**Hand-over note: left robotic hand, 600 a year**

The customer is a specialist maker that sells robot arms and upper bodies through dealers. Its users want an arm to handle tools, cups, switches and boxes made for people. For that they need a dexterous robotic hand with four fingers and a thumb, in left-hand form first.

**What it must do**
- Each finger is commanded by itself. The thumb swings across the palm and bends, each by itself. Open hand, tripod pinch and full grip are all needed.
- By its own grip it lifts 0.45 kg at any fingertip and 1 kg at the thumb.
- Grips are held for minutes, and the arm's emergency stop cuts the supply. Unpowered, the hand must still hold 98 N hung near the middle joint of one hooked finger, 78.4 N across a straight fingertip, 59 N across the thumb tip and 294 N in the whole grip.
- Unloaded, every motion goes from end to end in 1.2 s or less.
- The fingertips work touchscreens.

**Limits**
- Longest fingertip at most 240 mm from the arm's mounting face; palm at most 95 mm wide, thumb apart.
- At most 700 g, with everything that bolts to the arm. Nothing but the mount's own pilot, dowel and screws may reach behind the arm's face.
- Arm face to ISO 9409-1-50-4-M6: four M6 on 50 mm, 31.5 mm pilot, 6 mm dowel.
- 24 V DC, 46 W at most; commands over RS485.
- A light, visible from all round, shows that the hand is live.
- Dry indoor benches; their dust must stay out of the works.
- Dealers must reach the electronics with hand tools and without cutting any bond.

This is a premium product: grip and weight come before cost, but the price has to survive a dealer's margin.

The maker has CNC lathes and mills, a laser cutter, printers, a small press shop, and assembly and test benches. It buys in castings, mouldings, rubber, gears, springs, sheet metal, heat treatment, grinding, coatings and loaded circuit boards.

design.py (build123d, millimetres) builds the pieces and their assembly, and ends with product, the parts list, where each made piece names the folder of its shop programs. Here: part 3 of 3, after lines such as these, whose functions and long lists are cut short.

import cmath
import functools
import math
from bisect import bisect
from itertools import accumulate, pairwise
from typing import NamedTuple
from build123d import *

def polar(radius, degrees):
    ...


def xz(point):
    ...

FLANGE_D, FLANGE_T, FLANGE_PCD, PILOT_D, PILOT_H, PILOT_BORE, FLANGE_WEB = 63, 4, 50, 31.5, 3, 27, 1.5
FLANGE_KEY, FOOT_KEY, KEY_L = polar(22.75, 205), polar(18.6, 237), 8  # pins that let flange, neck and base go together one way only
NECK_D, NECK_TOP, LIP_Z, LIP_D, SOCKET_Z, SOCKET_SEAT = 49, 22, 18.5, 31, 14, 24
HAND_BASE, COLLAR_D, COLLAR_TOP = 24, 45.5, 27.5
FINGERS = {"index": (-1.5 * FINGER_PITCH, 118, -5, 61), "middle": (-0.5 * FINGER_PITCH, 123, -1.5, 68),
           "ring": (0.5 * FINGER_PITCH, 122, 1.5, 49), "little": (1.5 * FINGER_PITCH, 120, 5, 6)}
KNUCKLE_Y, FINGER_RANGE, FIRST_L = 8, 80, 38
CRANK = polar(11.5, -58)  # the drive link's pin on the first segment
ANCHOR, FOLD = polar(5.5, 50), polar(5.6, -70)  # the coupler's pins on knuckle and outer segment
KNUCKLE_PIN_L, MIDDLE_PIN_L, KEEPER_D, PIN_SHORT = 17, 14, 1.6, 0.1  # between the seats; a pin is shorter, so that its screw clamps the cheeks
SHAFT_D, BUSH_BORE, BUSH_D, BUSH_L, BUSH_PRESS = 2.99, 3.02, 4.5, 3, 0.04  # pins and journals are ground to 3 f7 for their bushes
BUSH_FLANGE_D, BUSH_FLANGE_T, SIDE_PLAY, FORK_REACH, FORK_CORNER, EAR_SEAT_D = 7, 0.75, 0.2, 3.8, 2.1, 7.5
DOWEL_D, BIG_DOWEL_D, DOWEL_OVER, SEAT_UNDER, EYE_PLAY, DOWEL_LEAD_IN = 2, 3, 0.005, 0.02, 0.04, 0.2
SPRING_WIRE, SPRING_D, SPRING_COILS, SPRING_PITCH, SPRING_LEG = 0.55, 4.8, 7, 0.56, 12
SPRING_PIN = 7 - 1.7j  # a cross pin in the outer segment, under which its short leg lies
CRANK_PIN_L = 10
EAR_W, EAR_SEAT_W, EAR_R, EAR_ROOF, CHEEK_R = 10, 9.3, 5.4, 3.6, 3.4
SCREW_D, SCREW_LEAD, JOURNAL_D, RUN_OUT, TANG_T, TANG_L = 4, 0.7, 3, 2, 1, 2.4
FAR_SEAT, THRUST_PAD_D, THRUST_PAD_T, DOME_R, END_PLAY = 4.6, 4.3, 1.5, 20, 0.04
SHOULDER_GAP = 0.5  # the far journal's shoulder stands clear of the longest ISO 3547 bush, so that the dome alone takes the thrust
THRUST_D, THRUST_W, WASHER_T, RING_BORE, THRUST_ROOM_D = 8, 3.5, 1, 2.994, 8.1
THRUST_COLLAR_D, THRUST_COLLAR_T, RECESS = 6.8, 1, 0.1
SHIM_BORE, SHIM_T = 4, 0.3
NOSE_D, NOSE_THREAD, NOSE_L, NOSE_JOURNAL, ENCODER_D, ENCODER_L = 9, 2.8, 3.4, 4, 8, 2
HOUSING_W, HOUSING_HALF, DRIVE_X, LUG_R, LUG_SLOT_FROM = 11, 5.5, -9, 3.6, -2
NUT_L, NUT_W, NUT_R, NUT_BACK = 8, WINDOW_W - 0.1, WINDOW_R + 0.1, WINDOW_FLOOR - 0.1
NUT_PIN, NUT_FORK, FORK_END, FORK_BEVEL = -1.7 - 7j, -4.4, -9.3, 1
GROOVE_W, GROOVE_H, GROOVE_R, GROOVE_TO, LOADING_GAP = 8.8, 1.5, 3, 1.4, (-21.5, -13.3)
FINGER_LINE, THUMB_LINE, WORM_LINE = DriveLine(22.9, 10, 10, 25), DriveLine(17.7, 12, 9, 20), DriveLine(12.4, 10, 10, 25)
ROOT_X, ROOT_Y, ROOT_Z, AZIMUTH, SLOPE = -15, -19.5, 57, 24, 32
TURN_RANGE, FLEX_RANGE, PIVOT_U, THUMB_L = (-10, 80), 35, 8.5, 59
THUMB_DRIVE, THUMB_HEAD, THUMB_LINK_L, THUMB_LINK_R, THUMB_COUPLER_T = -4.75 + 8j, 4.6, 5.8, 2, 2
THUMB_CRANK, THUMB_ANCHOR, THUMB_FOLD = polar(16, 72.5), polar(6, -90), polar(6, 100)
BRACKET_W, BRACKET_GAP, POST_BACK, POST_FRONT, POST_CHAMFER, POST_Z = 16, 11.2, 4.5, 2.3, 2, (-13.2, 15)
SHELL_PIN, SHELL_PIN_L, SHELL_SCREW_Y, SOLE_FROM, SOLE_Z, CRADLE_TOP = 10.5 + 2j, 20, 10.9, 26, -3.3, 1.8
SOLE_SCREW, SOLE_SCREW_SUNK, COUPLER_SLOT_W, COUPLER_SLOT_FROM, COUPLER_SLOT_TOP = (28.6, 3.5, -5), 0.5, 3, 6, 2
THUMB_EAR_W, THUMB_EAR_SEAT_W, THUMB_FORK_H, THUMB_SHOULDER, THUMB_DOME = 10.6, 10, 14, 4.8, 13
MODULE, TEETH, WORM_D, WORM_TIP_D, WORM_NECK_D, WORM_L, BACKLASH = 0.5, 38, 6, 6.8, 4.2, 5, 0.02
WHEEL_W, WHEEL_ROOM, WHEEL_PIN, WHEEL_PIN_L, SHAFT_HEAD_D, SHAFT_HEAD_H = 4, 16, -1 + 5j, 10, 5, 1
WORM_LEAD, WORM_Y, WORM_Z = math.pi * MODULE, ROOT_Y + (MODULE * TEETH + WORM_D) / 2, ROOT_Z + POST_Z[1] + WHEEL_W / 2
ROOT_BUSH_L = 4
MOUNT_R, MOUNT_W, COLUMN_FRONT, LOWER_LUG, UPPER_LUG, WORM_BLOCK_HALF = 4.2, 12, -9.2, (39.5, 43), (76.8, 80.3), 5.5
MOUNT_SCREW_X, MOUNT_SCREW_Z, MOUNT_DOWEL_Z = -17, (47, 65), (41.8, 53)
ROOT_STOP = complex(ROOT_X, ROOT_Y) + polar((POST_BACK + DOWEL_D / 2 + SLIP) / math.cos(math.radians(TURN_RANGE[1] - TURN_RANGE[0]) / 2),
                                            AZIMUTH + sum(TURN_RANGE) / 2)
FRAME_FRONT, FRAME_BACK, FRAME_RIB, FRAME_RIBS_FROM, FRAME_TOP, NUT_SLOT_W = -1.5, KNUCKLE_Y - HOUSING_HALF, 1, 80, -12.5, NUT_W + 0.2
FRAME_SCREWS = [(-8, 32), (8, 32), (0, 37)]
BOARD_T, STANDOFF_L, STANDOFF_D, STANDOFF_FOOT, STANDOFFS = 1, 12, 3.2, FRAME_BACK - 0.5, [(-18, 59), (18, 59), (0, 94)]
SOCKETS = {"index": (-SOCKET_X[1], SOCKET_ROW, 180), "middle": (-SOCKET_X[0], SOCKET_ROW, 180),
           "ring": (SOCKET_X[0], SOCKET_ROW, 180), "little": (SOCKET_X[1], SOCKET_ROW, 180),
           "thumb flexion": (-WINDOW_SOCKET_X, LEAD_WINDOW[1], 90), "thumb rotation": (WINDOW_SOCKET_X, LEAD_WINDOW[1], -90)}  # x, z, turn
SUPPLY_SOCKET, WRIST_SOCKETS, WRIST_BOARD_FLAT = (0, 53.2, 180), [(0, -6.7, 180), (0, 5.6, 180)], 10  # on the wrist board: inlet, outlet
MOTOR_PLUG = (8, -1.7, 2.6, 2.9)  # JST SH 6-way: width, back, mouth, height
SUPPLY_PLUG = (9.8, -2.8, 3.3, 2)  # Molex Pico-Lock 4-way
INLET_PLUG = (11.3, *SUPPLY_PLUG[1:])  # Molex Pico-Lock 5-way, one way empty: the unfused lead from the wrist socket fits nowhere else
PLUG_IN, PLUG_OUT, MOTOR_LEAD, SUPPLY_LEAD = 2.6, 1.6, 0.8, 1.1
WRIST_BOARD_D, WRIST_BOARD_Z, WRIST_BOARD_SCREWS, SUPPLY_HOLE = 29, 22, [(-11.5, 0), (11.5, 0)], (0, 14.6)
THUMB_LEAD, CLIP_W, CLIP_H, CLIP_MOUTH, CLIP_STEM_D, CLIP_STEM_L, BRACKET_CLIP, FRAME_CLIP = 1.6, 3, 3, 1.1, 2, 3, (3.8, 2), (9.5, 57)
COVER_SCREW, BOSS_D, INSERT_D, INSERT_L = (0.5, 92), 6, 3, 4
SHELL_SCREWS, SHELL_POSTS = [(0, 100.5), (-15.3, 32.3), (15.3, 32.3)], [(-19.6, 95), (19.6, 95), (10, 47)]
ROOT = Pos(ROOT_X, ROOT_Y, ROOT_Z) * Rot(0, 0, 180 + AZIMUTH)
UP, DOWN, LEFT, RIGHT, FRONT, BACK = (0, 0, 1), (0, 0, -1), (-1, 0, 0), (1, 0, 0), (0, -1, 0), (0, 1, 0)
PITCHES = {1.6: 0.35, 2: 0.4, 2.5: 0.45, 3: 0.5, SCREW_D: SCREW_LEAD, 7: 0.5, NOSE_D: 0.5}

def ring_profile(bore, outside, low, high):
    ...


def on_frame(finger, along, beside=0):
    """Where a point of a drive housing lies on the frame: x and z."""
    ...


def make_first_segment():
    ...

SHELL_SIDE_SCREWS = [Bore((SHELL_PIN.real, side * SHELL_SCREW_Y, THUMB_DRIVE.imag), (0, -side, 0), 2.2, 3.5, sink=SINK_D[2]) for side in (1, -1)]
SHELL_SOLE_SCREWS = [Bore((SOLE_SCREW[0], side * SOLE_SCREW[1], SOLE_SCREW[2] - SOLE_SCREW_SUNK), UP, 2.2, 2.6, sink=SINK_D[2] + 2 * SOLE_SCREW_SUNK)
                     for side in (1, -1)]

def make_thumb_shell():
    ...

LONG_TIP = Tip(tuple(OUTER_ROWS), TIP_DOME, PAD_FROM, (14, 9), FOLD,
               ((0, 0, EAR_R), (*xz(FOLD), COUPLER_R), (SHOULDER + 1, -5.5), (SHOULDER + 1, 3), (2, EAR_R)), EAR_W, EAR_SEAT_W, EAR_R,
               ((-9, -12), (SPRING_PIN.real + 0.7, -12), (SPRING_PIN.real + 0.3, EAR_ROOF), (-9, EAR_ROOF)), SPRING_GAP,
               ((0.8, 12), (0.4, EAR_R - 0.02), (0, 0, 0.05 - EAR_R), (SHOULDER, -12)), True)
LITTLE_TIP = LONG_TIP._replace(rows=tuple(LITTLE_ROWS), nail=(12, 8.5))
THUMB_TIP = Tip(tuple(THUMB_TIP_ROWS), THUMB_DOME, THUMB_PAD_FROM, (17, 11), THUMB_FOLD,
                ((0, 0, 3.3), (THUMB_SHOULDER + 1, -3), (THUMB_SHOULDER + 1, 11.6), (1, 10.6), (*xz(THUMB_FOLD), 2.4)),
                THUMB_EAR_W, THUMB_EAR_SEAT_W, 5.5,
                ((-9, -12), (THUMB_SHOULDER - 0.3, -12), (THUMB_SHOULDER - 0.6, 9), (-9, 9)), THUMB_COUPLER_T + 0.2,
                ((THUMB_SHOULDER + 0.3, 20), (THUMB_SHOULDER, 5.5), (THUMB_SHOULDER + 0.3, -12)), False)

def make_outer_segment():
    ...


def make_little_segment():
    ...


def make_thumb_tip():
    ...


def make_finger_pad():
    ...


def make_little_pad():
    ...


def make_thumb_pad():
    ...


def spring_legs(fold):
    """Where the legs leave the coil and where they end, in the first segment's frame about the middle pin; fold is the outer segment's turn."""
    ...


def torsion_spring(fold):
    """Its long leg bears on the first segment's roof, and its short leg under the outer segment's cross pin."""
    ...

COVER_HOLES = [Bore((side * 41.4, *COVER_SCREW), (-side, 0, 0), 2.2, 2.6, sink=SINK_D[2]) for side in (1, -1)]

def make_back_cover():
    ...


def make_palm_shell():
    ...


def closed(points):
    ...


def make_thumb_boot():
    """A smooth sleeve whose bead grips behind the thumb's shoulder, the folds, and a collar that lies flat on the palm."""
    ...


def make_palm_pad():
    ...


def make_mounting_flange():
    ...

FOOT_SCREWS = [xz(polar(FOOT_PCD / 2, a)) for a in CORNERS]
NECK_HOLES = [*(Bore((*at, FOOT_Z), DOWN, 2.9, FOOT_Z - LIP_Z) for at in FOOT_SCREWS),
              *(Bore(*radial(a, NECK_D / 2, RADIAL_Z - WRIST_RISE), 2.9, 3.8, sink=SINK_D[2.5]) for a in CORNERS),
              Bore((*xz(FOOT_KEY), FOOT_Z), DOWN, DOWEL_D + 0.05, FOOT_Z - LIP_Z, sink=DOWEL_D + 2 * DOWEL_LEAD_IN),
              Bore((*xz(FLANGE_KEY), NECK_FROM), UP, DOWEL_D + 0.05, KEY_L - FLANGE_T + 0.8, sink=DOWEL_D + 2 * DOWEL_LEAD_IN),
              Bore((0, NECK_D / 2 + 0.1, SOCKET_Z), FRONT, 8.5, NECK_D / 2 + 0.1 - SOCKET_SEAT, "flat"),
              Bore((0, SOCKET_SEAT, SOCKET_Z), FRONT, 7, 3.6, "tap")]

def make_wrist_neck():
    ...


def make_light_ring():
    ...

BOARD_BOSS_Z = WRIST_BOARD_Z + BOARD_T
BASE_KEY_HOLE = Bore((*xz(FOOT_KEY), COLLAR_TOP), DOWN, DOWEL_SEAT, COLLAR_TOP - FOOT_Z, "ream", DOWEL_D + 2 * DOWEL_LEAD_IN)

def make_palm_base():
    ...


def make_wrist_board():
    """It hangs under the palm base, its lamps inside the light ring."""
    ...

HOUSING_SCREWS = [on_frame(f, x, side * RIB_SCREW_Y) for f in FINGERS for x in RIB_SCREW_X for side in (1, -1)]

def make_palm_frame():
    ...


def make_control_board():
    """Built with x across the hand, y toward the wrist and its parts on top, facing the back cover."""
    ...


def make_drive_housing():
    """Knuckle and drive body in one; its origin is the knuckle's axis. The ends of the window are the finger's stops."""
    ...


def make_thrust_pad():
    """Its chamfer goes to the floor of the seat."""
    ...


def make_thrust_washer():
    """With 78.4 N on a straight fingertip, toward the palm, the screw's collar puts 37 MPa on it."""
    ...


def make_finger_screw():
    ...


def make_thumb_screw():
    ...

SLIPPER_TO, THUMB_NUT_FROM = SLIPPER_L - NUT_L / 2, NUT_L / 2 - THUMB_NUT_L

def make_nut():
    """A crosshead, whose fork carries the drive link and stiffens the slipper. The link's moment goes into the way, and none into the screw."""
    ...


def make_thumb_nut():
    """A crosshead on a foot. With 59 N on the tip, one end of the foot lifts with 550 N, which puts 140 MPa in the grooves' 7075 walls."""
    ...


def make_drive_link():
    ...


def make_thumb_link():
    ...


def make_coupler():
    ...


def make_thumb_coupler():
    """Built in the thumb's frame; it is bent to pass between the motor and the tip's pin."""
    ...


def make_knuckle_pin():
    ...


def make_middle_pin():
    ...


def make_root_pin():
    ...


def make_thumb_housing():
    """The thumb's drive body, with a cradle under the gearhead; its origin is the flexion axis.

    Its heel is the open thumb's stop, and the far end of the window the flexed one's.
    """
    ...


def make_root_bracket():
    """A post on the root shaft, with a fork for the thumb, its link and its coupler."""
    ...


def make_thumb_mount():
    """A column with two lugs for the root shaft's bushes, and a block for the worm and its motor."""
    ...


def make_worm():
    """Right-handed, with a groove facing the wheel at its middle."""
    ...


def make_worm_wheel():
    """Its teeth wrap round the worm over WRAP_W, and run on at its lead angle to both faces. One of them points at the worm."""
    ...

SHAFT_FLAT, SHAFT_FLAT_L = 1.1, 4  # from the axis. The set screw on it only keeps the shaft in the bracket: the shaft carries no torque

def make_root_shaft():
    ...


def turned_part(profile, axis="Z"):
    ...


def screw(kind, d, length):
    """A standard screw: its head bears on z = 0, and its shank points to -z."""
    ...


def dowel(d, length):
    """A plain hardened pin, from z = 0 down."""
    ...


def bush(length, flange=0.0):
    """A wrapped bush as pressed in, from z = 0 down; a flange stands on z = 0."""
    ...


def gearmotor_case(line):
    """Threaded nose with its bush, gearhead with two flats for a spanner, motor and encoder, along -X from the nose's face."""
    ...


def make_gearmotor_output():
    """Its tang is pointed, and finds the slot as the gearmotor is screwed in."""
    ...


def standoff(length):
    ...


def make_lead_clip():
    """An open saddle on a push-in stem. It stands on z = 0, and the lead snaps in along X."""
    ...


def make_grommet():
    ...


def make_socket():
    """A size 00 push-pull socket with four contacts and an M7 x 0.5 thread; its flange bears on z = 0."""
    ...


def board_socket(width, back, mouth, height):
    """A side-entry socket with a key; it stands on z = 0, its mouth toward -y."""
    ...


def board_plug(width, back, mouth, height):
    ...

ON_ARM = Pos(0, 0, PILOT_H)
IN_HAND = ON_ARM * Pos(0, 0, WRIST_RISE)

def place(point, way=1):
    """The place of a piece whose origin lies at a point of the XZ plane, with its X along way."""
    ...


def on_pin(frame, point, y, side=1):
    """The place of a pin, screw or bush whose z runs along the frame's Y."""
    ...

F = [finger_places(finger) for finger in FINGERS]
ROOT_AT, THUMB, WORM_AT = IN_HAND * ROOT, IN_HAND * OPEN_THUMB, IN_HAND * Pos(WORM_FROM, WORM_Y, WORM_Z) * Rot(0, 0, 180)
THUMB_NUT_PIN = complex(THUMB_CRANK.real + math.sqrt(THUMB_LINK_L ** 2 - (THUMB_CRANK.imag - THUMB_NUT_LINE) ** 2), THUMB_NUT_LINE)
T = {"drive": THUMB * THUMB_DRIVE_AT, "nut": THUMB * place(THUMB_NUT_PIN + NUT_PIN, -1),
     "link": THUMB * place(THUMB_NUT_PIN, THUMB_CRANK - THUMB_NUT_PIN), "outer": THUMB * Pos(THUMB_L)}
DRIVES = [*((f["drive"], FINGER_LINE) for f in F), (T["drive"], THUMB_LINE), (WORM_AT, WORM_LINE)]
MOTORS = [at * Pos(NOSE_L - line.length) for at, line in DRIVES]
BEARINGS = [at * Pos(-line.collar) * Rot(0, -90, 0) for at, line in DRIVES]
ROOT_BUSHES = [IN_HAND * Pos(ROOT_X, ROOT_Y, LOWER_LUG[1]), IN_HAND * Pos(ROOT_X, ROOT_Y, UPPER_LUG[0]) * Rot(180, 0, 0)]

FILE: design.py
# A pivot: its place, its pin's length, the width between its bushes' seats, the side of the pin's head
PIVOTS = [*((f["first"], KNUCKLE_PIN_L, HOUSING_W, 1) for f in F), *((f["outer"], MIDDLE_PIN_L, EAR_SEAT_W, 1) for f in F),
          (T["outer"], KNUCKLE_PIN_L, THUMB_EAR_SEAT_W, -1), (THUMB, BRACKET_W, HOUSING_W, -1)]
PINS = [on_pin(at, 0, side * length / 2, side) for at, length, _, side in PIVOTS]
CLIPS = [ROOT_AT * Plane((-POST_BACK, *BRACKET_CLIP), UP, LEFT).location,
         IN_HAND * Plane((FRAME_CLIP[0], FRAME_FRONT, FRAME_CLIP[1]), LEFT, FRONT).location]
CONTROL_BOARD = IN_HAND * Pos(0, STANDOFF_FOOT + STANDOFF_L, 0) * Rot(-90, 0, 0)
WRIST_BOARD = IN_HAND * Pos(0, 0, BOARD_BOSS_Z) * Rot(0, 180, 0)
MOTOR_SOCKETS = [CONTROL_BOARD * Pos(x, -z, BOARD_T) * Rot(0, 0, turn) for x, z, turn in SOCKETS.values()]
INLET, OUTLET = (WRIST_BOARD * Pos(x, y, BOARD_T) * Rot(0, 0, turn) for x, y, turn in WRIST_SOCKETS)
SUPPLY_SOCKETS = [CONTROL_BOARD * Pos(SUPPLY_SOCKET[0], -SUPPLY_SOCKET[1], BOARD_T) * Rot(0, 0, SUPPLY_SOCKET[2]), OUTLET]


def facing(point, way, frame=IN_HAND):
    """The place of a screw at a point, its head toward way."""
    return frame * Plane(point, z_dir=way).location


def in_hole(hole, frame=IN_HAND):
    return facing(hole.at, -Vector(hole.along), frame)


if __name__ == "__main__":
    housing, nut, finger_screw, drive_link, coupler = make_drive_housing(), make_nut(), make_finger_screw(), make_drive_link(), make_coupler()
    first, outer, pad, knuckle_pin, middle_pin = make_first_segment(), make_outer_segment(), make_finger_pad(), make_knuckle_pin(), make_middle_pin()
    motor, output, board_post = gearmotor_case(FINGER_LINE), make_gearmotor_output(), standoff(STANDOFF_L)
    shaft_washer = turned_part(ring_profile(RING_BORE, THRUST_D - 0.2, 0, WASHER_T))
    thrust_pad, thrust_washer = make_thrust_pad(), make_thrust_washer()
    housing_washer = turned_part(ring_profile(JOURNAL_D + 0.2, THRUST_D, WASHER_T + 0.1, THRUST_W))  # with balls and cage
    shim, insert = turned_part(ring_profile(SHIM_BORE, THRUST_D, 0, SHIM_T)), turned_part(ring_profile(2, INSERT_D, -INSERT_L, 0))
    plain_bush, pivot_bush, root_bush, lead_clip = bush(BUSH_L), bush(BUSH_L, BUSH_FLANGE_T), bush(ROOT_BUSH_L, BUSH_FLANGE_T), make_lead_clip()
    dowel_6, dowel_8, dowel_10, dowel_14 = (dowel(DOWEL_D, length) for length in (6, KEY_L, CRANK_PIN_L, 14))
    bracket_pin = dowel(BIG_DOWEL_D, BRACKET_W)
    keeper, pan_5 = screw("wafer", KEEPER_D, 3), screw("pan", 2, 5)
    cap_8, neck_screw, frame_screw = screw("cap", 2, 8), screw("cap", 2.5, 8), screw("cap", 3, 10)
    sunk_6, sunk_8 = screw("sunk", 2, 6), screw("sunk", 2.5, 8)

    assembly = Compound(children=[
        ON_ARM * make_mounting_flange(),  # Mounting flange-1
        IN_HAND * make_wrist_neck(),  # Wrist neck-1
        IN_HAND * make_light_ring(),  # Light ring-1
        IN_HAND * make_palm_base(),  # Palm base-1
        IN_HAND * make_palm_frame(),  # Palm frame-1
        IN_HAND * make_back_cover(),  # Back cover-1
        IN_HAND * make_palm_shell(),  # Palm shell-1
        IN_HAND * make_palm_pad(),  # Palm pad-1
        IN_HAND * make_thumb_boot(),  # Thumb boot-1
        WRIST_BOARD * make_wrist_board(),  # Wrist board-1
        CONTROL_BOARD * make_control_board(),  # Control board-1
        IN_HAND * Pos(*SUPPLY_HOLE, HAND_BASE) * make_grommet(),  # Lead grommet-1
        *[at * lead_clip for at in CLIPS],  # Lead clip
        facing((0, SOCKET_SEAT, SOCKET_Z), BACK) * make_socket(),  # Wrist socket-1
        *[at * board_socket(*MOTOR_PLUG) for at in MOTOR_SOCKETS],  # Motor socket
        *[at * board_plug(*MOTOR_PLUG) for at in MOTOR_SOCKETS],  # Motor plug
        *[at * board_socket(*SUPPLY_PLUG) for at in SUPPLY_SOCKETS],  # Supply socket
        *[at * board_plug(*SUPPLY_PLUG) for at in SUPPLY_SOCKETS],  # Supply plug
        INLET * board_socket(*INLET_PLUG),  # Inlet socket-1
        INLET * board_plug(*INLET_PLUG),  # Inlet plug-1
        *[f["housing"] * housing for f in F],  # Drive housing
        *[f["drive"] * finger_screw for f in F],  # Finger screw
        *[f["nut"] * nut for f in F],  # Nut
        *[f["link"] * drive_link for f in F],  # Drive link
        *[f["coupler"] * coupler for f in F],  # Coupler
        *[f["first"] * first for f in F],  # First segment
        *[f["outer"] * outer for f in F[:3]],  # Outer segment

        *[f["outer"] * pad for f in F[:3]],  # Finger pad
        F[3]["outer"] * make_little_segment(),  # Little segment-1
        F[3]["outer"] * make_little_pad(),  # Little pad-1
        F[0]["spring"] * torsion_spring(F[0]["fold"]),  # Index spring-1
        F[1]["spring"] * torsion_spring(F[1]["fold"]),  # Middle spring-1
        F[2]["spring"] * torsion_spring(F[2]["fold"]),  # Ring spring-1
        F[3]["spring"] * torsion_spring(F[3]["fold"]),  # Little spring-1
        IN_HAND * make_thumb_mount(),  # Thumb mount-1
        WORM_AT * make_worm(),  # Worm-1
        ROOT_AT * Pos(0, 0, WORM_Z - ROOT_Z) * make_worm_wheel(),  # Worm wheel-1
        ROOT_AT * make_root_shaft(),  # Root shaft-1
        ROOT_AT * make_root_bracket(),  # Root bracket-1
        THUMB * make_thumb_housing(),  # Thumb housing-1
        T["drive"] * make_thumb_screw(),  # Thumb screw-1
        T["nut"] * make_thumb_nut(),  # Thumb nut-1
        T["link"] * make_thumb_link(),  # Thumb link-1
        THUMB * make_thumb_coupler(),  # Thumb coupler-1
        THUMB * make_thumb_shell(),  # Thumb shell-1
        T["outer"] * make_thumb_tip(),  # Thumb tip-1
        T["outer"] * make_thumb_pad(),  # Thumb pad-1
        *[at * motor for at in MOTORS[:4]],  # Finger motor
        *[at * output for at in MOTORS[:4]],  # Finger motor output
        MOTORS[4] * gearmotor_case(THUMB_LINE),  # Thumb motor-1
        MOTORS[4] * output,  # Thumb motor output-1
        MOTORS[5] * motor,  # Root motor-1
        MOTORS[5] * output,  # Root motor output-1
        *[at * thrust_washer for at in BEARINGS[:4]],  # Thrust washer
        *[at * shaft_washer for at in BEARINGS[4:]],  # Thrust bearing shaft washer
        *[at * housing_washer for at in BEARINGS[4:]],  # Thrust bearing housing washer
        *[at * Pos(0, 0, THRUST_W) * shim for at in BEARINGS],  # Shim ring
        *[facing((FAR_SEAT - THRUST_PAD_T, 0, 0), RIGHT, at) * thrust_pad for at, _ in DRIVES],  # Thrust pad
        *[at * root_bush for at in ROOT_BUSHES],  # Root bush
        *[at * knuckle_pin for at in (*PINS[:4], PINS[8])],  # Knuckle pin
        *[at * middle_pin for at in PINS[4:8]],  # Middle pin
        PINS[9] * make_root_pin(),  # Root pin-1
        *[on_pin(at, 0, -side * length / 2, -side) * keeper for at, length, _, side in PIVOTS],  # Pin screw
        *[on_pin(at, 0, side * width / 2, side) * pivot_bush for at, _, width, _ in PIVOTS[:-1] for side in (1, -1)],  # Pivot bush
        *[facing((0, 0, 0), LEFT, at) * plain_bush for at, _ in DRIVES],  # Bush
        *[on_pin(THUMB, 0, side * HOUSING_W / 2, side) * plain_bush for side in (1, -1)],  # Bush
        *[on_pin(f["nut"], NUT_PIN, 3) * dowel_6 for f in (*F, T)],  # Nut pin
        *[on_pin(f["first"], CRANK, CRANK_PIN_L / 2) * dowel_10 for f in F],  # Crank pin
        *[on_pin(f["housing"], ANCHOR, HOUSING_W / 2) * dowel_10 for f in F],  # Anchor pin
        *[on_pin(f["outer"], fold, 5) * dowel_10 for f, fold in zip((*F, T), [FOLD] * 4 + [THUMB_FOLD])],  # Fold pin
        *[on_pin(f["outer"], SPRING_PIN, 7) * dowel_14 for f in F],  # Spring pin
        *[on_pin(THUMB, point, BRACKET_W / 2) * bracket_pin for point in (THUMB_CRANK, THUMB_ANCHOR)],  # Bracket pin
        on_pin(THUMB, SHELL_PIN, SHELL_PIN_L / 2) * dowel(DOWEL_D, SHELL_PIN_L),  # Shell pin-1
        facing((*xz(WHEEL_PIN), POST_Z[1] + WHEEL_W), UP, ROOT_AT) * dowel(BIG_DOWEL_D, WHEEL_PIN_L),  # Wheel pin-1
        *[facing((MOUNT_SCREW_X, FRAME_BACK, z), BACK) * dowel_8 for z in MOUNT_DOWEL_Z],  # Mount pin
        facing((*xz(ROOT_STOP), LOWER_LUG[0]), DOWN) * dowel_8,  # Root stop-1
        facing((*xz(FLANGE_KEY), 0), DOWN, ON_ARM) * dowel_8,  # Key pin-1
        in_hole(BASE_KEY_HOLE) * dowel_8,  # Key pin-2
        *[facing((MOUNT_SCREW_X, FRAME_BACK, z), BACK) * sunk_8 for z in MOUNT_SCREW_Z],  # Mount screw
        facing((-SHAFT_FLAT - 4, 0, 0), LEFT, ROOT_AT) * screw("set", 3, 4),  # Bracket set screw-1
        *[in_hole(hole, THUMB) * sunk_6 for hole in SHELL_SIDE_SCREWS],  # Shell screw
        *[in_hole(hole, THUMB) * Pos(0, 0, -SOLE_SCREW_SUNK) * sunk_6 for hole in SHELL_SOLE_SCREWS],  # Shell screw
        *[facing((x, FRAME_FRONT, z), FRONT) * cap_8 for x, z in HOUSING_SCREWS],  # Housing screw
        *[facing((x, FRAME_FRONT, z), FRONT) * frame_screw for x, z in FRAME_SCREWS],  # Frame screw
        *[facing((x, STANDOFF_FOOT, z), BACK) * board_post for x, z in STANDOFFS],  # Standoff
        *[CONTROL_BOARD * Pos(x, -z, BOARD_T) * pan_5 for x, z in STANDOFFS],  # Board screw
        *[facing((*at, WRIST_BOARD_Z), DOWN) * pan_5 for at in WRIST_BOARD_SCREWS],  # Board screw
        *[facing((x, FRAME_FRONT, z), BACK) * insert for x, z in SHELL_SCREWS],  # Palm insert
        *[facing((x, FRAME_BACK, z), BACK) * cap_8 for x, z in SHELL_SCREWS],  # Palm screw
        *[in_hole(hole) * sunk_6 for hole in COVER_HOLES],  # Cover screw
        *[facing((*at, LIP_Z), DOWN) * neck_screw for at in FOOT_SCREWS],  # Neck screw
        *[in_hole(hole) * sunk_8 for hole in NECK_HOLES[4:8]],  # Flange screw
    ])

    # ---- pieces

    def copies(piece, *numbers):
        return [f"{piece}-{n}" for n in numbers]

    def pivot(n):
        """The pin of a pivot, counted as in PIVOTS, and its screw."""
        pins = [*copies("Knuckle pin", 1, 2, 3, 4), *copies("Middle pin", 1, 2, 3, 4), "Knuckle pin-5", "Root pin-1"]
        return [pins[n - 1], f"Pin screw-{n}"]

    def pair(piece, n):
        return copies(piece, 2 * n - 1, 2 * n)

    def pivot_bushes(n):
        return pair("Pivot bush", n) if n < len(PIVOTS) else copies("Bush", len(DRIVES) + 1, len(DRIVES) + 2)

    def far_end(n):
        """Pad and bush of a drive, counted as in DRIVES."""
        return [f"Thrust pad-{n}", f"Bush-{n}"]

    def washers(n):
        """A finger's thrust washer, or the turning and the standing half of another drive's thrust bearing."""
        return [f"Thrust washer-{n}"] if n < 5 else [f"Thrust bearing {half} washer-{n - 4}" for half in ("shaft", "housing")]

    def toward(at, way):
        return (at * Pos(*way)).position - at.position

    def hinge(name, on, moves, at, axis=(0, 1, 0), kind="hinge", **more):
        return {"name": name, "type": kind, "on": on, "moves": moves, "at": list(at.position), "axis": list(toward(at, axis)), **more}

    def loop(first_body, second_body, at):
        return {"between": [first_body, second_body], "at": list(at.position), "axis": list(at.y_axis.direction)}

    def made(material, finish, **more):
        return {"material": material, "finish": finish, **more}

    def thread(male, d, start, end):
        return {"male": male, "d": d, "pitch": PITCHES[d], "from": list(start), "to": list(end)}

    def bought(name, material, finish, grams, *threads):
        return {"bought": name, "material": material, "finish": finish, "grams": grams, **({"threads": list(threads)} if threads else {})}

    def gearmotor(name, ratio, line, grams):
        unit = f"coreless DC gear motor {line.motor_d} mm, motor {line.motor_l} long, 12 V 3.3 W, {ratio}:1, with magnetic encoder"
        return {name: bought(unit, "steel", "steel", grams, thread(True, NOSE_D, (NOSE_THREAD - NOSE_L, 0, 0), (-NOSE_L, 0, 0))),
                f"{name} output": bought(unit, "steel", "steel", 0.1)}

    BLACK, RUBBER, STEEL, ANODISED = "#1b1c1e paint", "#18181a rubber", "stainless steel", "#202124 anodised aluminium"
    pieces = {
        "Mounting flange": made("aluminium 6061-T6", "aluminium"), "Wrist neck": made("aluminium 6061-T6", "aluminium"),
        "Light ring": made("acrylic", "#b9c4ff plastic"),
        "Palm base": made("aluminium 6061-T6", ANODISED), "Palm frame": made("aluminium 6061-T6", ANODISED),
        "Back cover": made("PC-ABS", "#1b1c1e plastic"), "Palm shell": made("PC-ABS", "#1b1c1e plastic"), "Palm pad": made("rubber CR", RUBBER),
        "Thumb boot": made("rubber CR", RUBBER),
        "Wrist board": made("FR4", "green"), "Control board": made("FR4", "green"),
        "Drive housing": made("aluminium 6061-T6", ANODISED), "Thumb housing": made("aluminium 7075-T6", ANODISED),
        "Root bracket": made("aluminium 7075-T6", "aluminium"), "Thumb mount": made("aluminium 7075-T6", "aluminium"),
        **{name: made("stainless steel 420", STEEL,
                      threads=[thread(True, SCREW_D, (-SHOULDER_GAP, 0, 0), (RUN_OUT - RECESS - line.window, 0, 0))])
           for name, line in (("Finger screw", FINGER_LINE), ("Thumb screw", THUMB_LINE))},
        **{name: made("phosphor bronze", finish, threads=[thread(False, SCREW_D, (NUT_L / 2, 0, 0), (rear, 0, 0))])
           for name, finish, rear in (("Nut", "#2b2622 bronze", -NUT_L / 2), ("Thumb nut", "bronze", THUMB_NUT_FROM))},
        "Worm": made("case-hardening steel 16MnCr5", "steel"), "Worm wheel": made("phosphor bronze", "bronze"),
        "Thrust pad": made("bearing steel 100Cr6", "steel"), "Thrust washer": made("phosphor bronze", "bronze"),
        **{name: made("stainless steel 420", STEEL) for name in ("Root shaft", "Knuckle pin", "Middle pin", "Root pin")},
        **{name: made("stainless spring steel 301", "blackened steel") for name in ("Drive link", "Thumb link", "Coupler", "Thumb coupler")},
        **{name: made("aluminium A380", BLACK) for name in ("First segment", "Outer segment", "Little segment", "Thumb shell")},
        "Thumb tip": made("zinc", BLACK),
        # The pads are a carbon-filled, conductive compound, for touchscreens
        **{name: made("rubber NBR", RUBBER) for name in ("Finger pad", "Little pad", "Thumb pad")}}
    for name, piece in pieces.items():
        piece["folder"] = name.lower().replace(" ", "_")
    # Screws, posts and gearmotor noses are set with medium thread locker, except those of flange, covers and boards.
    standard = {"Palm insert": "INSERT M2x4", "Mount screw": "ISO10642 M2.5x8", "Bracket set screw": "ISO4026 M3x4",
                "Shell screw": "ISO10642 M2x6", "Housing screw": "ISO4762 M2x8", "Frame screw": "ISO4762 M3x10",
                "Board screw": "ISO7045 M2x5", "Palm screw": "ISO4762 M2x8", "Cover screw": "ISO10642 M2x6",
                "Neck screw": "ISO4762 M2.5x8", "Flange screw": "ISO10642 M2.5x8"}
    pieces |= {name: {"bought": size} for name, size in standard.items()}
    pieces |= {**gearmotor("Finger motor", 16, FINGER_LINE, 17), **gearmotor("Thumb motor", 25, THUMB_LINE, 19),
               **gearmotor("Root motor", 36, WORM_LINE, 17),
               **{f"Thrust bearing {half} washer": bought("thrust ball bearing BA 3, 3 x 8 x 3.5, 720 N static", "steel", "steel", grams)
                  for half, grams in (("shaft", 0.3), ("housing", 0.6))},
               **{name: bought(f"dowel pin ISO 8734 {d} x {length}, hardened and ground", "steel", "steel", round(0.0062 * d * d * length, 2))
                  for name, d, length in (("Nut pin", 2, 6), ("Crank pin", 2, 10), ("Anchor pin", 2, 10), ("Fold pin", 2, 10), ("Spring pin", 2, 14),
                                          ("Mount pin", 2, 8), ("Key pin", 2, 8), ("Root stop", 2, 8), ("Shell pin", 2, 20),
                                          ("Bracket pin", 3, 16), ("Wheel pin", 3, 10))},
               # One spring, bent as each finger stands: 12 N mm with the finger straight, which bears its weight, and 23 with it closed
               **{f"{name.title()} spring": bought("torsion spring, wire 0.55 EN 10270-1 DH, 5.35 across, 7 coils, 8 N mm/rad, free 85 deg past straight",
                                                   "spring steel", "steel", 0.24) for name in FINGERS},
               "Shim ring": bought("precision shim ring 4 x 8 x 0.3, picked by gauge from 0.1 to 0.5 in steps of 0.02", "steel", "steel", 0.09),
               "Pin screw": bought("wafer head screw M1.6 x 3, head 4.5 x 0.6", "steel", "steel", 0.1, thread(True, KEEPER_D, (0, 0, 0), (0, 0, -3))),
               "Bush": bought("wrapped bush 3 x 4.5 x 3, bronze with PTFE lining", "bronze", "bronze", 0.2),
               "Pivot bush": bought("flanged wrapped bush 3 x 4.5 x 3, flange 7 x 0.75, bronze with PTFE lining", "bronze", "bronze", 0.3),
               "Root bush": bought("flanged wrapped bush 3 x 4.5 x 4, flange 7 x 0.75, bronze with PTFE lining", "bronze", "bronze", 0.4),
               "Standoff": bought(f"standoff M2 x {STANDOFF_L}, male to female", "brass", "brass", 0.7, thread(True, 2, (0, 0, 0), (0, 0, -3.5)),
                                  thread(False, 2, (0, 0, STANDOFF_L), (0, 0, STANDOFF_L - 5))),
               "Lead grommet": bought("flanged cable bush 9.4 x 11 x 3.5", "PA6", "black plastic", 0.15),
               "Lead clip": bought("open push-in cable clip for a 1.6 lead, 2 mm hole", "PA6", "black plastic", 0.03),
               **{f"{use} {part}": bought(f"{series} {part}", "PA6", finish, 0.1) for part in ("socket", "plug")
                  for use, series, finish in (("Motor", "JST SH 6-way 1 A", "#e8e2d0 plastic"),
                                              ("Supply", "Molex Pico-Lock 4-way 3 A", "black plastic"),
                                              ("Inlet", "Molex Pico-Lock 5-way 3 A", "black plastic"))},
               "Wrist socket": bought("push-pull panel socket size 00, 4 contacts, 2 A", "brass", "chrome", 2.5,
                                      thread(True, 7, (0, 0, 0), (0, 0, -5.5)))}

    # ---- bodies, joints and drives

    tips = [*([f"Outer segment-{n}", f"Finger pad-{n}"] for n in (1, 2, 3)), ["Little segment-1", "Little pad-1"], ["Thumb tip-1", "Thumb pad-1"]]
    housings = [*copies("Drive housing", 1, 2, 3, 4), "Thumb housing-1", "Thumb mount-1"]
    nuts = [*copies("Nut", 1, 2, 3, 4), "Thumb nut-1"]
    shafts = [*copies("Finger screw", 1, 2, 3, 4), "Thumb screw-1", "Worm-1"]
    motors = [[f"{use} motor-{n}", f"{use} motor output-{n}"] for use, count in (("Finger", 4), ("Thumb", 1), ("Root", 1))
              for n in range(1, count + 1)]
    # Each motor (5.4 mN m/A, 8.3 ohm, 0.1 mH) runs at 21,000 rpm unloaded and gives 2 mN m for good, at 15,600 rpm; it would stall at 7.8,
    # and its current control holds it to 3 (2.5 for the thumb's rotation). Gearheads pass 80 % of that; greased, the screws pass 35 %
    # and the worm 40 %; the nuts' guides and the pins 78 %. Screws (3.6 deg) and worm (4.8 deg) lock themselves.
    # Ratings hold where the load is worst, with the digit straight. There a finger's crank arm is 8.95 and its tip's lever 123: 4.5 N.
    # The thumb's are 15.3 and 120: 12 N. Its tip stands 83 from the root axis: 10.5 N, less about 1.5 N for the boot in opposition.
    # Without current, 78.4 N on a straight fingertip puts 1080 N on the screw's dome and pad (1900 MPa); the thumb's 59 N put
    # 460 N on its thrust bearing and on its crank pin (520 MPa). The worm's thrust is 115 N at most from its motor.
    bodies, joints, loops, couples, drives, stops, springs = {"palm": ["Palm frame-1"]}, [], [], [], [], [], []
    for n, (name, f) in enumerate(zip(FINGERS, F), 1):
        bent = FINGERS[name][3]
        tip = tips[n - 1]
        bodies |= {f"{name} first": [f"First segment-{n}", f"Crank pin-{n}", f"{name.title()} spring-1", *pivot(n), *pivot(n + 4)],
                   f"{name} outer": [*tip, f"Fold pin-{n}", f"Spring pin-{n}", *pivot_bushes(n + 4)],
                   f"{name} coupler": [f"Coupler-{n}"], f"{name} link": [f"Drive link-{n}"], f"{name} nut": [f"Nut-{n}", f"Nut pin-{n}"],
                   f"{name} screw": [f"Finger screw-{n}", f"Finger motor output-{n}"]}
        joints += [hinge(name, "palm", f"{name} first", f["first"], range=[-bent, FINGER_RANGE - bent]),
                   hinge(f"{name} middle joint", f"{name} first", f"{name} outer", f["outer"]),
                   hinge(f"{name} coupler", "palm", f"{name} coupler", f["coupler"]),
                   hinge(f"{name} nut", "palm", f"{name} nut", f["nut"], (1, 0, 0), "slide"),
                   hinge(f"{name} link", f"{name} nut", f"{name} link", f["link"]),
                   hinge(f"{name} screw", "palm", f"{name} screw", f["drive"], (1, 0, 0))]
        loops += [loop(f"{name} coupler", f"{name} outer", f["outer"] * place(FOLD)),
                  loop(f"{name} link", f"{name} first", f["first"] * place(CRANK))]
        couples += [{"follows": f"{name} screw", "drive": f"{name} nut", "ratio": -360 / SCREW_LEAD, "between": [f"Finger screw-{n}", f"Nut-{n}"]}]
        drives += [{"joint": name, "by": motors[n - 1], "rated": 0.56, "peak": 0.84, "speed": 80}]
        long_end, short_end = (list((f["spring"] * Pos(end.real, side * (SPRING_COILS + 1) * SPRING_PITCH / 2, end.imag)).position)
                               for end, side in zip(spring_legs(f["fold"])[::3], (-1, 1)))
        springs += [{"copy": f"{name.title()} spring-1", "from": [f"{name} first", long_end], "to": [f"{name} outer", short_end]}]
        stops += [{"joint": name, "at": end, "between": [f"Nut-{n}", housings[n - 1]]} for end in (-bent, FINGER_RANGE - bent)]
    bodies |= {"thumb root": ["Root bracket-1", "Root shaft-1", "Worm wheel-1", "Wheel pin-1", "Bracket set screw-1", *pair("Bracket pin", 1),
                              "Lead clip-1", *pivot(10)],
               "worm": ["Worm-1", "Root motor output-1", washers(6)[0]],
               "thumb": ["Thumb housing-1", "Thumb shell-1", "Thumb motor-1", washers(5)[1], "Shim ring-5", *far_end(5), *pivot_bushes(10),
                         "Shell pin-1", *copies("Shell screw", 1, 2, 3, 4), *pivot(9)],
               "thumb screw": ["Thumb screw-1", "Thumb motor output-1", washers(5)[0]], "thumb nut": ["Thumb nut-1", "Nut pin-5"],
               "thumb link": ["Thumb link-1"],
               "thumb coupler": ["Thumb coupler-1"], "thumb tip": ["Thumb tip-1", "Thumb pad-1", "Fold pin-5", *pivot_bushes(9)]}
    joints += [hinge("thumb rotation", "palm", "thumb root", ROOT_AT, UP, range=list(TURN_RANGE)), hinge("worm", "palm", "worm", WORM_AT, (1, 0, 0)),
               hinge("thumb flexion", "thumb root", "thumb", THUMB, range=[0, FLEX_RANGE]),
               hinge("thumb tip joint", "thumb", "thumb tip", T["outer"]),
               hinge("thumb coupler", "thumb root", "thumb coupler", THUMB * place(THUMB_ANCHOR)),
               hinge("thumb nut", "thumb", "thumb nut", T["nut"], (1, 0, 0), "slide"),
               hinge("thumb link", "thumb nut", "thumb link", T["link"]), hinge("thumb screw", "thumb", "thumb screw", T["drive"], (1, 0, 0))]
    loops += [loop("thumb coupler", "thumb tip", T["outer"] * place(THUMB_FOLD)), loop("thumb link", "thumb root", THUMB * place(THUMB_CRANK))]
    couples += [{"follows": "thumb screw", "drive": "thumb nut", "ratio": -360 / SCREW_LEAD, "between": ["Thumb screw-1", "Thumb nut-1"]},
                {"follows": "worm", "drive": "thumb rotation", "ratio": -TEETH, "between": ["Worm-1", "Worm wheel-1"]}]
    drives += [{"joint": "thumb flexion", "by": motors[4], "rated": 1.5, "peak": 2.2, "speed": 36},
               {"joint": "thumb rotation", "by": motors[5], "rated": 0.87, "peak": 1.09, "speed": 92}]
    stops += [*({"joint": "thumb flexion", "at": end, "between": [other, "Thumb housing-1"]}
                for end, other in ((0, "Root bracket-1"), (FLEX_RANGE, "Thumb nut-1"))),
              *({"joint": "thumb rotation", "at": end, "between": ["Root bracket-1", "Root stop-1"]} for end in TURN_RANGE)]

    joins = [*([pin, host, "press"] for n in range(1, 5)
               for pin, host in ((f"Crank pin-{n}", f"First segment-{n}"), (f"Anchor pin-{n}", f"Drive housing-{n}"),
                                 (f"Spring pin-{n}", tips[n - 1][0]))),
             *([pin, host, "press"] for n in range(1, 6) for pin, host in ((f"Nut pin-{n}", nuts[n - 1]), (f"Fold pin-{n}", tips[n - 1][0]))),
             *([name, host, "press"] for n, host in enumerate([*housings[:4], *(tip[0] for tip in tips), housings[4]], 1)
               for name in pivot_bushes(n)),
             *([far_end(n)[1], host, "press"] for n, host in enumerate(housings, 1)),
             *([washers(n)[0], shaft, "press"] for n, shaft in enumerate(shafts[4:], 5)),
             ["Shell pin-1", "Thumb housing-1", "press"], ["Lead clip-1", "Root bracket-1", "press"], ["Lead clip-2", "Palm frame-1", "press"],
             # The inserts are knurled and melted in
             *([name, "Palm shell-1", "press"] for name in copies("Palm insert", 1, 2, 3)),
             *([pin, "Root bracket-1", "press"] for pin in (*pair("Bracket pin", 1), "Wheel pin-1")),
             *([name, "Thumb mount-1", "press"] for name in (*pair("Mount pin", 1), *pair("Root bush", 1), "Root stop-1")),
             ["Key pin-1", "Mounting flange-1", "press"], ["Key pin-2", "Palm base-1", "press"], ["Back cover-1", "Palm base-1", "snap"],
             *([pad, back, "glue"] for back, pad in tips), ["Lead grommet-1", "Palm base-1", "press"], ["Palm pad-1", "Palm shell-1", "glue"],
             ["Thumb boot-1", "Palm shell-1", "glue"], ["Thumb boot-1", "Back cover-1", "snap"],
             # The plugs are held by their contacts' springs and their catches
             *([f"{use} plug-{n}", f"{use} socket-{n}", "press"] for use, count in (("Motor", 6), ("Supply", 2), ("Inlet", 1))
               for n in range(1, count + 1)),
             *([socket, "Control board-1", "solder"] for socket in (*copies("Motor socket", *range(1, 7)), "Supply socket-1")),
             *([socket, "Wrist board-1", "solder"] for socket in ("Inlet socket-1", "Supply socket-2"))]

    # ---- order of assembly

    def put(what, at=None, way=UP, travel=15):
        """A step of the assembly: what comes from a way in the frame at."""
        what = [what] if isinstance(what, str) else list(what)
        return {"put": what} if at is None else {"put": what, "from": list(toward(at, Vector(way).normalized())), "travel": travel}

    def led(what, at, *moves):
        """A step of several straight moves, from the piece's place outward."""
        return {"put": [what], "path": [list(toward(at, move)) for move in moves]}

    def bushes(n, at):
        return [put(name, at, way, 5) for name, way in zip(pivot_bushes(n), (BACK, FRONT))]

    def pinned(n):
        at, length, _, side = PIVOTS[n - 1]
        return [put(pivot(n)[0], at, (0, side, 0), length + 3), put(pivot(n)[1], at, (0, -side, 0), 8)]

    def geared(n):
        """Pad, far bush, screw or worm, thrust bearing or washer, shim and gearmotor, all from the motor's end.

        With the dome pushed on its pad, a depth gauge reads from the housing's end to bearing or washer. The shim is that depth,
        less the gearmotor's measured nose and END_PLAY. It can be changed by unscrewing the gearmotor.
        """
        at, length = DRIVES[n - 1][0], DRIVES[n - 1][1].length + 6
        return [*(put(name, at, LEFT, length) for name in (*far_end(n), shafts[n - 1])), put(washers(n), at, LEFT, 10),
                put(f"Shim ring-{n}", at, LEFT, 6), put(motors[n - 1], at, LEFT, 8)]

    def screw_drive(n, pivot_n, link, f, *way_in):
        slider = {"group": f"slider {n}", "steps": [put(nuts[n - 1]), put(link, f["nut"], DOWN, 8), put(f"Nut pin-{n}", f["nut"], BACK, 9)]}
        steps = geared(n)
        return [put(housings[n - 1]), *bushes(pivot_n, PIVOTS[pivot_n - 1][0]), *steps[:2], slider,
                led(f"@slider {n}", f["drive"], *way_in, (0, 0, -14)), *steps[2:]]

    def fingertip(n, coupler_name, at, way, *spring):
        return [put(tips[n - 1][0]), *bushes(n + 4, at), put(tips[n - 1][1], at, DOWN, 8), *spring, put(coupler_name, at, way, 12),
                put(f"Fold pin-{n}", at, BACK, 13)]

    HERE, order = Location(), []
    for n, (name, f) in enumerate(zip(FINGERS, F), 1):
        spring = put(f"{name.title()} spring-1", f["outer"], LEFT, 16), put(f"Spring pin-{n}", f["outer"], BACK, 17)
        order += [{"group": f"{name} finger", "steps": [*fingertip(n, f"Coupler-{n}", f["outer"], (-0.3, 0, -1), *spring),
                                                        led(f"First segment-{n}", f["first"], (-3.4, 0, 2), (-46, 0, 7)), *pinned(n + 4)]},
                  {"group": f"{name} module", "steps": [*screw_drive(n, n, f"Drive link-{n}", f), put(f"@{name} finger", f["first"], RIGHT, 20),
                                                        *pinned(n),
                                                        put(f"Anchor pin-{n}", f["first"], BACK, 15), put(f"Crank pin-{n}", f["first"], BACK, 16)]}]
    to_gap = (THUMB_NUT_PIN + NUT_PIN - THUMB_DRIVE).real + (sum(LOADING_GAP) - THUMB_NUT_FROM - NUT_L / 2) / 2
    # The thumb's lead is laid in the open rebate of its housing before the drive goes into the shell
    order += [{"group": "thumb drive", "steps": screw_drive(5, 10, "Thumb link-1", T, (to_gap, 0, 0))},
              {"group": "thumb", "steps": [*fingertip(5, "Thumb coupler-1", T["outer"], LEFT), put("Thumb shell-1", THUMB, (-1, 0, -0.25), 70),
                                           *pinned(9), put("@thumb drive", THUMB, LEFT, 58), put("Shell pin-1", THUMB, BACK, 22),
                                           put(copies("Shell screw", 3, 4), THUMB, DOWN, 8),
                                           put("Shell screw-1", THUMB, BACK, 8), put("Shell screw-2", THUMB, FRONT, 8),
                                           put("Root bracket-1", THUMB, LEFT, 20), *pinned(10),
                                           put(pair("Bracket pin", 1), THUMB, BACK, 18), put("Wheel pin-1", HERE, UP, 12),
                                           put("Lead clip-1", ROOT, LEFT, 5), put("Worm wheel-1", HERE, UP, 12)]},
              {"group": "thumb unit", "steps": [put("Thumb mount-1"), put(pair("Mount pin", 1), HERE, BACK, 6), put("Root stop-1", HERE, DOWN, 10),
                                                put("Root bush-1", HERE, UP, 6), put("Root bush-2", HERE, DOWN, 6), *geared(6),
                                                put("@thumb", HERE, FRONT, 20), put("Root shaft-1", HERE, DOWN, 45),
                                                put("Bracket set screw-1", ROOT, LEFT, 5)]},
              {"group": "palm cover", "steps": [put("Palm shell-1"), put(copies("Palm insert", 1, 2, 3), HERE, BACK, 6)]},
              {"group": "control board",
               "steps": [put("Control board-1"), put([*copies("Motor socket", *range(1, 7)), "Supply socket-1"], HERE, BACK, 5)]},
              {"group": "wrist board",
               "steps": [put("Wrist board-1"), put(["Inlet socket-1", "Supply socket-2"], HERE, DOWN, 5),
                         put(["Inlet plug-1", "Supply plug-2"], HERE, BACK, 3)]},
              {"group": "wrist", "steps": [put("Wrist neck-1"), put("Wrist socket-1", HERE, BACK, 12)]},
              {"group": "flange", "steps": [put("Mounting flange-1"), put("Key pin-1", HERE, DOWN, 10)]},
              put("Palm base-1"), put("Key pin-2", HERE, UP, 10), put("Lead grommet-1", HERE, DOWN, 8), put("Palm frame-1", HERE, FRONT, 25),
              put(copies("Frame screw", 1, 2, 3), HERE, FRONT, 14), put("Lead clip-2", HERE, FRONT, 6),
              *(step for n, name in enumerate(FINGERS) for step in (put(f"@{name} module", F[n]["housing"], RIGHT, 80),
                                                                    put(copies("Housing screw", *range(4 * n + 1, 4 * n + 5)), HERE, FRONT, 9))),
              put("@thumb unit", HERE, FRONT, 12), put(pair("Mount screw", 1), HERE, BACK, 20),
              put(copies("Standoff", 1, 2, 3), HERE, BACK, 14), put("@control board", HERE, BACK, 10),
              put(copies("Board screw", 1, 2, 3), HERE, BACK, 7),
              put([*copies("Motor plug", 1, 2, 3, 4), "Supply plug-1"], HERE, DOWN, 4), put("Motor plug-5", HERE, RIGHT, 3),
              put("Motor plug-6", HERE, LEFT, 3),
              put("@wrist board", HERE, DOWN, 8), put(copies("Board screw", 4, 5), HERE, DOWN, 7),
              put("Light ring-1", HERE, DOWN, 6), put("@wrist", HERE, DOWN, 10), put(copies("Neck screw", 1, 2, 3, 4), HERE, DOWN, 22),
              put("@flange", HERE, DOWN, 10),
              *(put(f"Flange screw-{n}", HERE, -Vector(hole.along), 10) for n, hole in enumerate(NECK_HOLES[4:8], 1)),
              led("@palm cover", HERE, (0, -24.5, 0), (0, 0, -2.5), (90, 0, 0)), put(copies("Palm screw", 1, 2, 3), HERE, BACK, 20),
              put("Back cover-1", HERE, BACK, 30), put("Cover screw-1", HERE, RIGHT, 8), put("Cover screw-2", HERE, LEFT, 8),
              led("Palm pad-1", HERE, (0, -23, 0), (90, 0, 0)), put("Thumb boot-1", THUMB, RIGHT, 120)]

    # ---- cables

    def point(body_name, at, spot, way):
        return [body_name, list((at * Pos(*spot)).position), list(toward(at, way).normalized())]

    def via(spot, way):
        return point("palm", IN_HAND, spot, way)

    def at_plug(at, size):
        return point("palm", at, (0, -size[2] - PLUG_OUT, size[3] / 2), BACK)

    def at_motor(n):
        return point("palm", DRIVES[n][0], (-DRIVES[n][1].rear, 0, 0), LEFT)

    def in_clip(n, body_name):
        return [point(body_name, CLIPS[n], (end * CLIP_W / 2, 0, CLIP_H / 2), RIGHT) for end in (-1, 1)]

    def lead(d, *through):
        return {"d": d, "finish": "black rubber", "through": list(through)}

    # Rails: 24 V, 1.9 A at most, from the wrist socket through the 3 A fuse of the wrist board, which lights the ring, to the control board.
    # There, converters give 12 V, 4 A (3.4 A with all motors at their limits) for the six H-bridges,
    # and 3.3 V, 0.2 A for controller, RS485 transceiver and encoders.
    # Each motor has a DRV8231A. The controller chops it at 100 kHz and holds the sensed mean current to 0.56 A (0.47 A for the thumb's
    # rotation). The ripple is 0.3 A from peak to peak, so the peaks of 0.71 and 0.62 A stay under the bridges' own trips of 0.92 and 0.81 A.
    # Each has a six-way lead: two cores for the winding, four for its encoder. Five are flat; the thumb's is round and flexible.
    # It lies in the housing's rebate, passes the flexion axis, and hangs in a service loop between its clips on bracket and frame.
    # The four-core flat leads carry 24 V, ground and the bus pair.
    # There are no brakes and no stop button: the host's emergency stop cuts the 24 V, and screws and worm hold.
    motor_ends = [on_frame(finger, DRIVE_X - FINGER_LINE.rear) for finger in FINGERS]
    encoder, out = Vector(THUMB_DRIVE.real + THUMB_LINE.rear - THUMB_LEAD / 2, 0, THUMB_DRIVE.imag), Vector(0, *xz(polar(1, -120)))
    in_thumb = [(encoder + out * ENCODER_D / 2, out), (encoder + out * 5, out), (encoder + out * 10 - Vector(5, 0, 0), LEFT),
                ((40, -5.1, -0.7), LEFT), ((30, -6.5, -1), LEFT), ((23, -6.5, -1.4), (-1, 0, -0.1)), ((7.5, -10.7, -2.3), (-1, -0.2, 0.2))]
    round_bracket = [((3.7, 9.2, -6.3), (-1, 0.1, -0.8)), ((-4.8, 7.8, -6.2), (-0.9, -1, 0.7))]
    service_loop = [((-0.5, -11.1, 65.5), (1, 0.2, -0.6)), ((11, -13, 59), (1, 0, -0.3)), ((16, -8, 57.5), (0, 1, -0.15))]

    cables = [*(lead(MOTOR_LEAD, at_motor(n), via(((0.96 * x + socket[0]) / 2, 12.2, z - 3.4), BACK), at_plug(MOTOR_SOCKETS[n], MOTOR_PLUG))
                for n, ((x, z), socket) in enumerate(zip(motor_ends, SOCKETS.values()))),
              lead(THUMB_LEAD, *(point("thumb", THUMB, *spot) for spot in in_thumb),
                   *(point("thumb root", ROOT_AT, *spot) for spot in round_bracket), *in_clip(0, "thumb root"),
                   *(via(*spot) for spot in service_loop), *in_clip(1, "palm"),
                   via((3, 2, 58), (0, 1, 0.3)), via((2, 10.5, 61.5), (-0.35, 1, 0.4)), at_plug(MOTOR_SOCKETS[4], MOTOR_PLUG)),
              lead(MOTOR_LEAD, at_motor(5), via((37, -6, 71), DOWN), via((32, -6, 66), LEFT), via((6, -6, 66), LEFT),
                   via((1.2, -1, 66), BACK), via((0.9, 13.5, 66), BACK), at_plug(MOTOR_SOCKETS[5], MOTOR_PLUG)),
              lead(SUPPLY_LEAD, via((0, SOCKET_SEAT - 9, SOCKET_Z), FRONT), via((0, 5.7, SOCKET_Z), FRONT), via((0, 2.1, 17.5), UP),
                   at_plug(INLET, INLET_PLUG)),
              lead(SUPPLY_LEAD, [*at_plug(OUTLET, SUPPLY_PLUG)[:2], BACK], via((0, 14.2, 25), UP),
                   at_plug(SUPPLY_SOCKETS[0], SUPPLY_PLUG))]

    opened = {name: -size[3] for name, size in FINGERS.items()}
    closed = {name: FINGER_RANGE - size[3] for name, size in FINGERS.items()}
    product = {
        "name": "Dexterous robot hand, left", "yearly": 600, "part_of": "robot arm", "stands": False, "mounted": ["Mounting flange-1"],
        "pieces": pieces, "bodies": bodies, "joins": joins, "joints": joints, "loops": loops, "couples": couples, "drives": drives,
        "stops": stops, "springs": springs, "cables": cables, "order": order,
        # The boot is a rubber bellows. Its collar is fast to the palm; its cuff is stretched on the thumb, behind a shoulder, and goes with it
        "slings": [["Thumb boot-1", "palm", "thumb"]],
        "bends": [["Thumb boot-1", inside] for inside in ("Root bracket-1", "Bracket pin-1", "Thumb link-1", "Thumb nut-1", "Thumb coupler-1")],
        "tools": [{"on": tip[1], "at": list((f["outer"] * Pos(shape.rows[-1][0] - 8, 0, shape.rows[-1][3])).position), "payload_kg": kg}
                  for tip, f, shape, kg in zip(tips, (*F, T), (*[LONG_TIP] * 3, LITTLE_TIP, THUMB_TIP), (0.45, 0.45, 0.45, 0.45, 1))],
        "show": [{"move": opened, "seconds": 1}, {"move": {"thumb rotation": 58}, "seconds": 0.6},
                 {"move": {**closed, "index": 46.5 + opened["index"], "middle": 49 + opened["middle"], "thumb flexion": 24}, "seconds": 1.1},
                 {"move": {**opened, "thumb flexion": 0, "thumb rotation": 0}, "seconds": 1.1},
                 {"move": {**closed, "thumb flexion": 24}, "seconds": 1.2},
                 {"move": {name: 0 for name in (*FINGERS, "thumb flexion")}, "seconds": 1.2}],
        "spec": {"grams": 578, "volts": 24, "watts": 46, "mates": [["Mounting flange-1", f"PCD {FLANGE_PCD}"]],
                 # Held without current, by screws and bearings: on a hooked finger, across a fingertip, at the thumb, in the whole grip
                 "loads": [{"on": "First segment-2", "newtons": 98, "way": list(toward(F[1]["first"], UP)),
                            "at": list((F[1]["first"] * Pos(FIRST_L - 8)).position)},
                           *({"on": on, "newtons": newtons, "way": list(toward(f["outer"], UP)),
                              "at": list((f["outer"] * Pos(shape.rows[-1][0] - 8)).position)}
                             for on, newtons, f, shape in (("Little segment-1", 78.4, F[3], LITTLE_TIP), ("Thumb tip-1", 59, T, THUMB_TIP))),
                           {"on": "Palm frame-1", "newtons": 294, "way": list(UP), "at": [0, 0, 100 + PILOT_H]}]}}
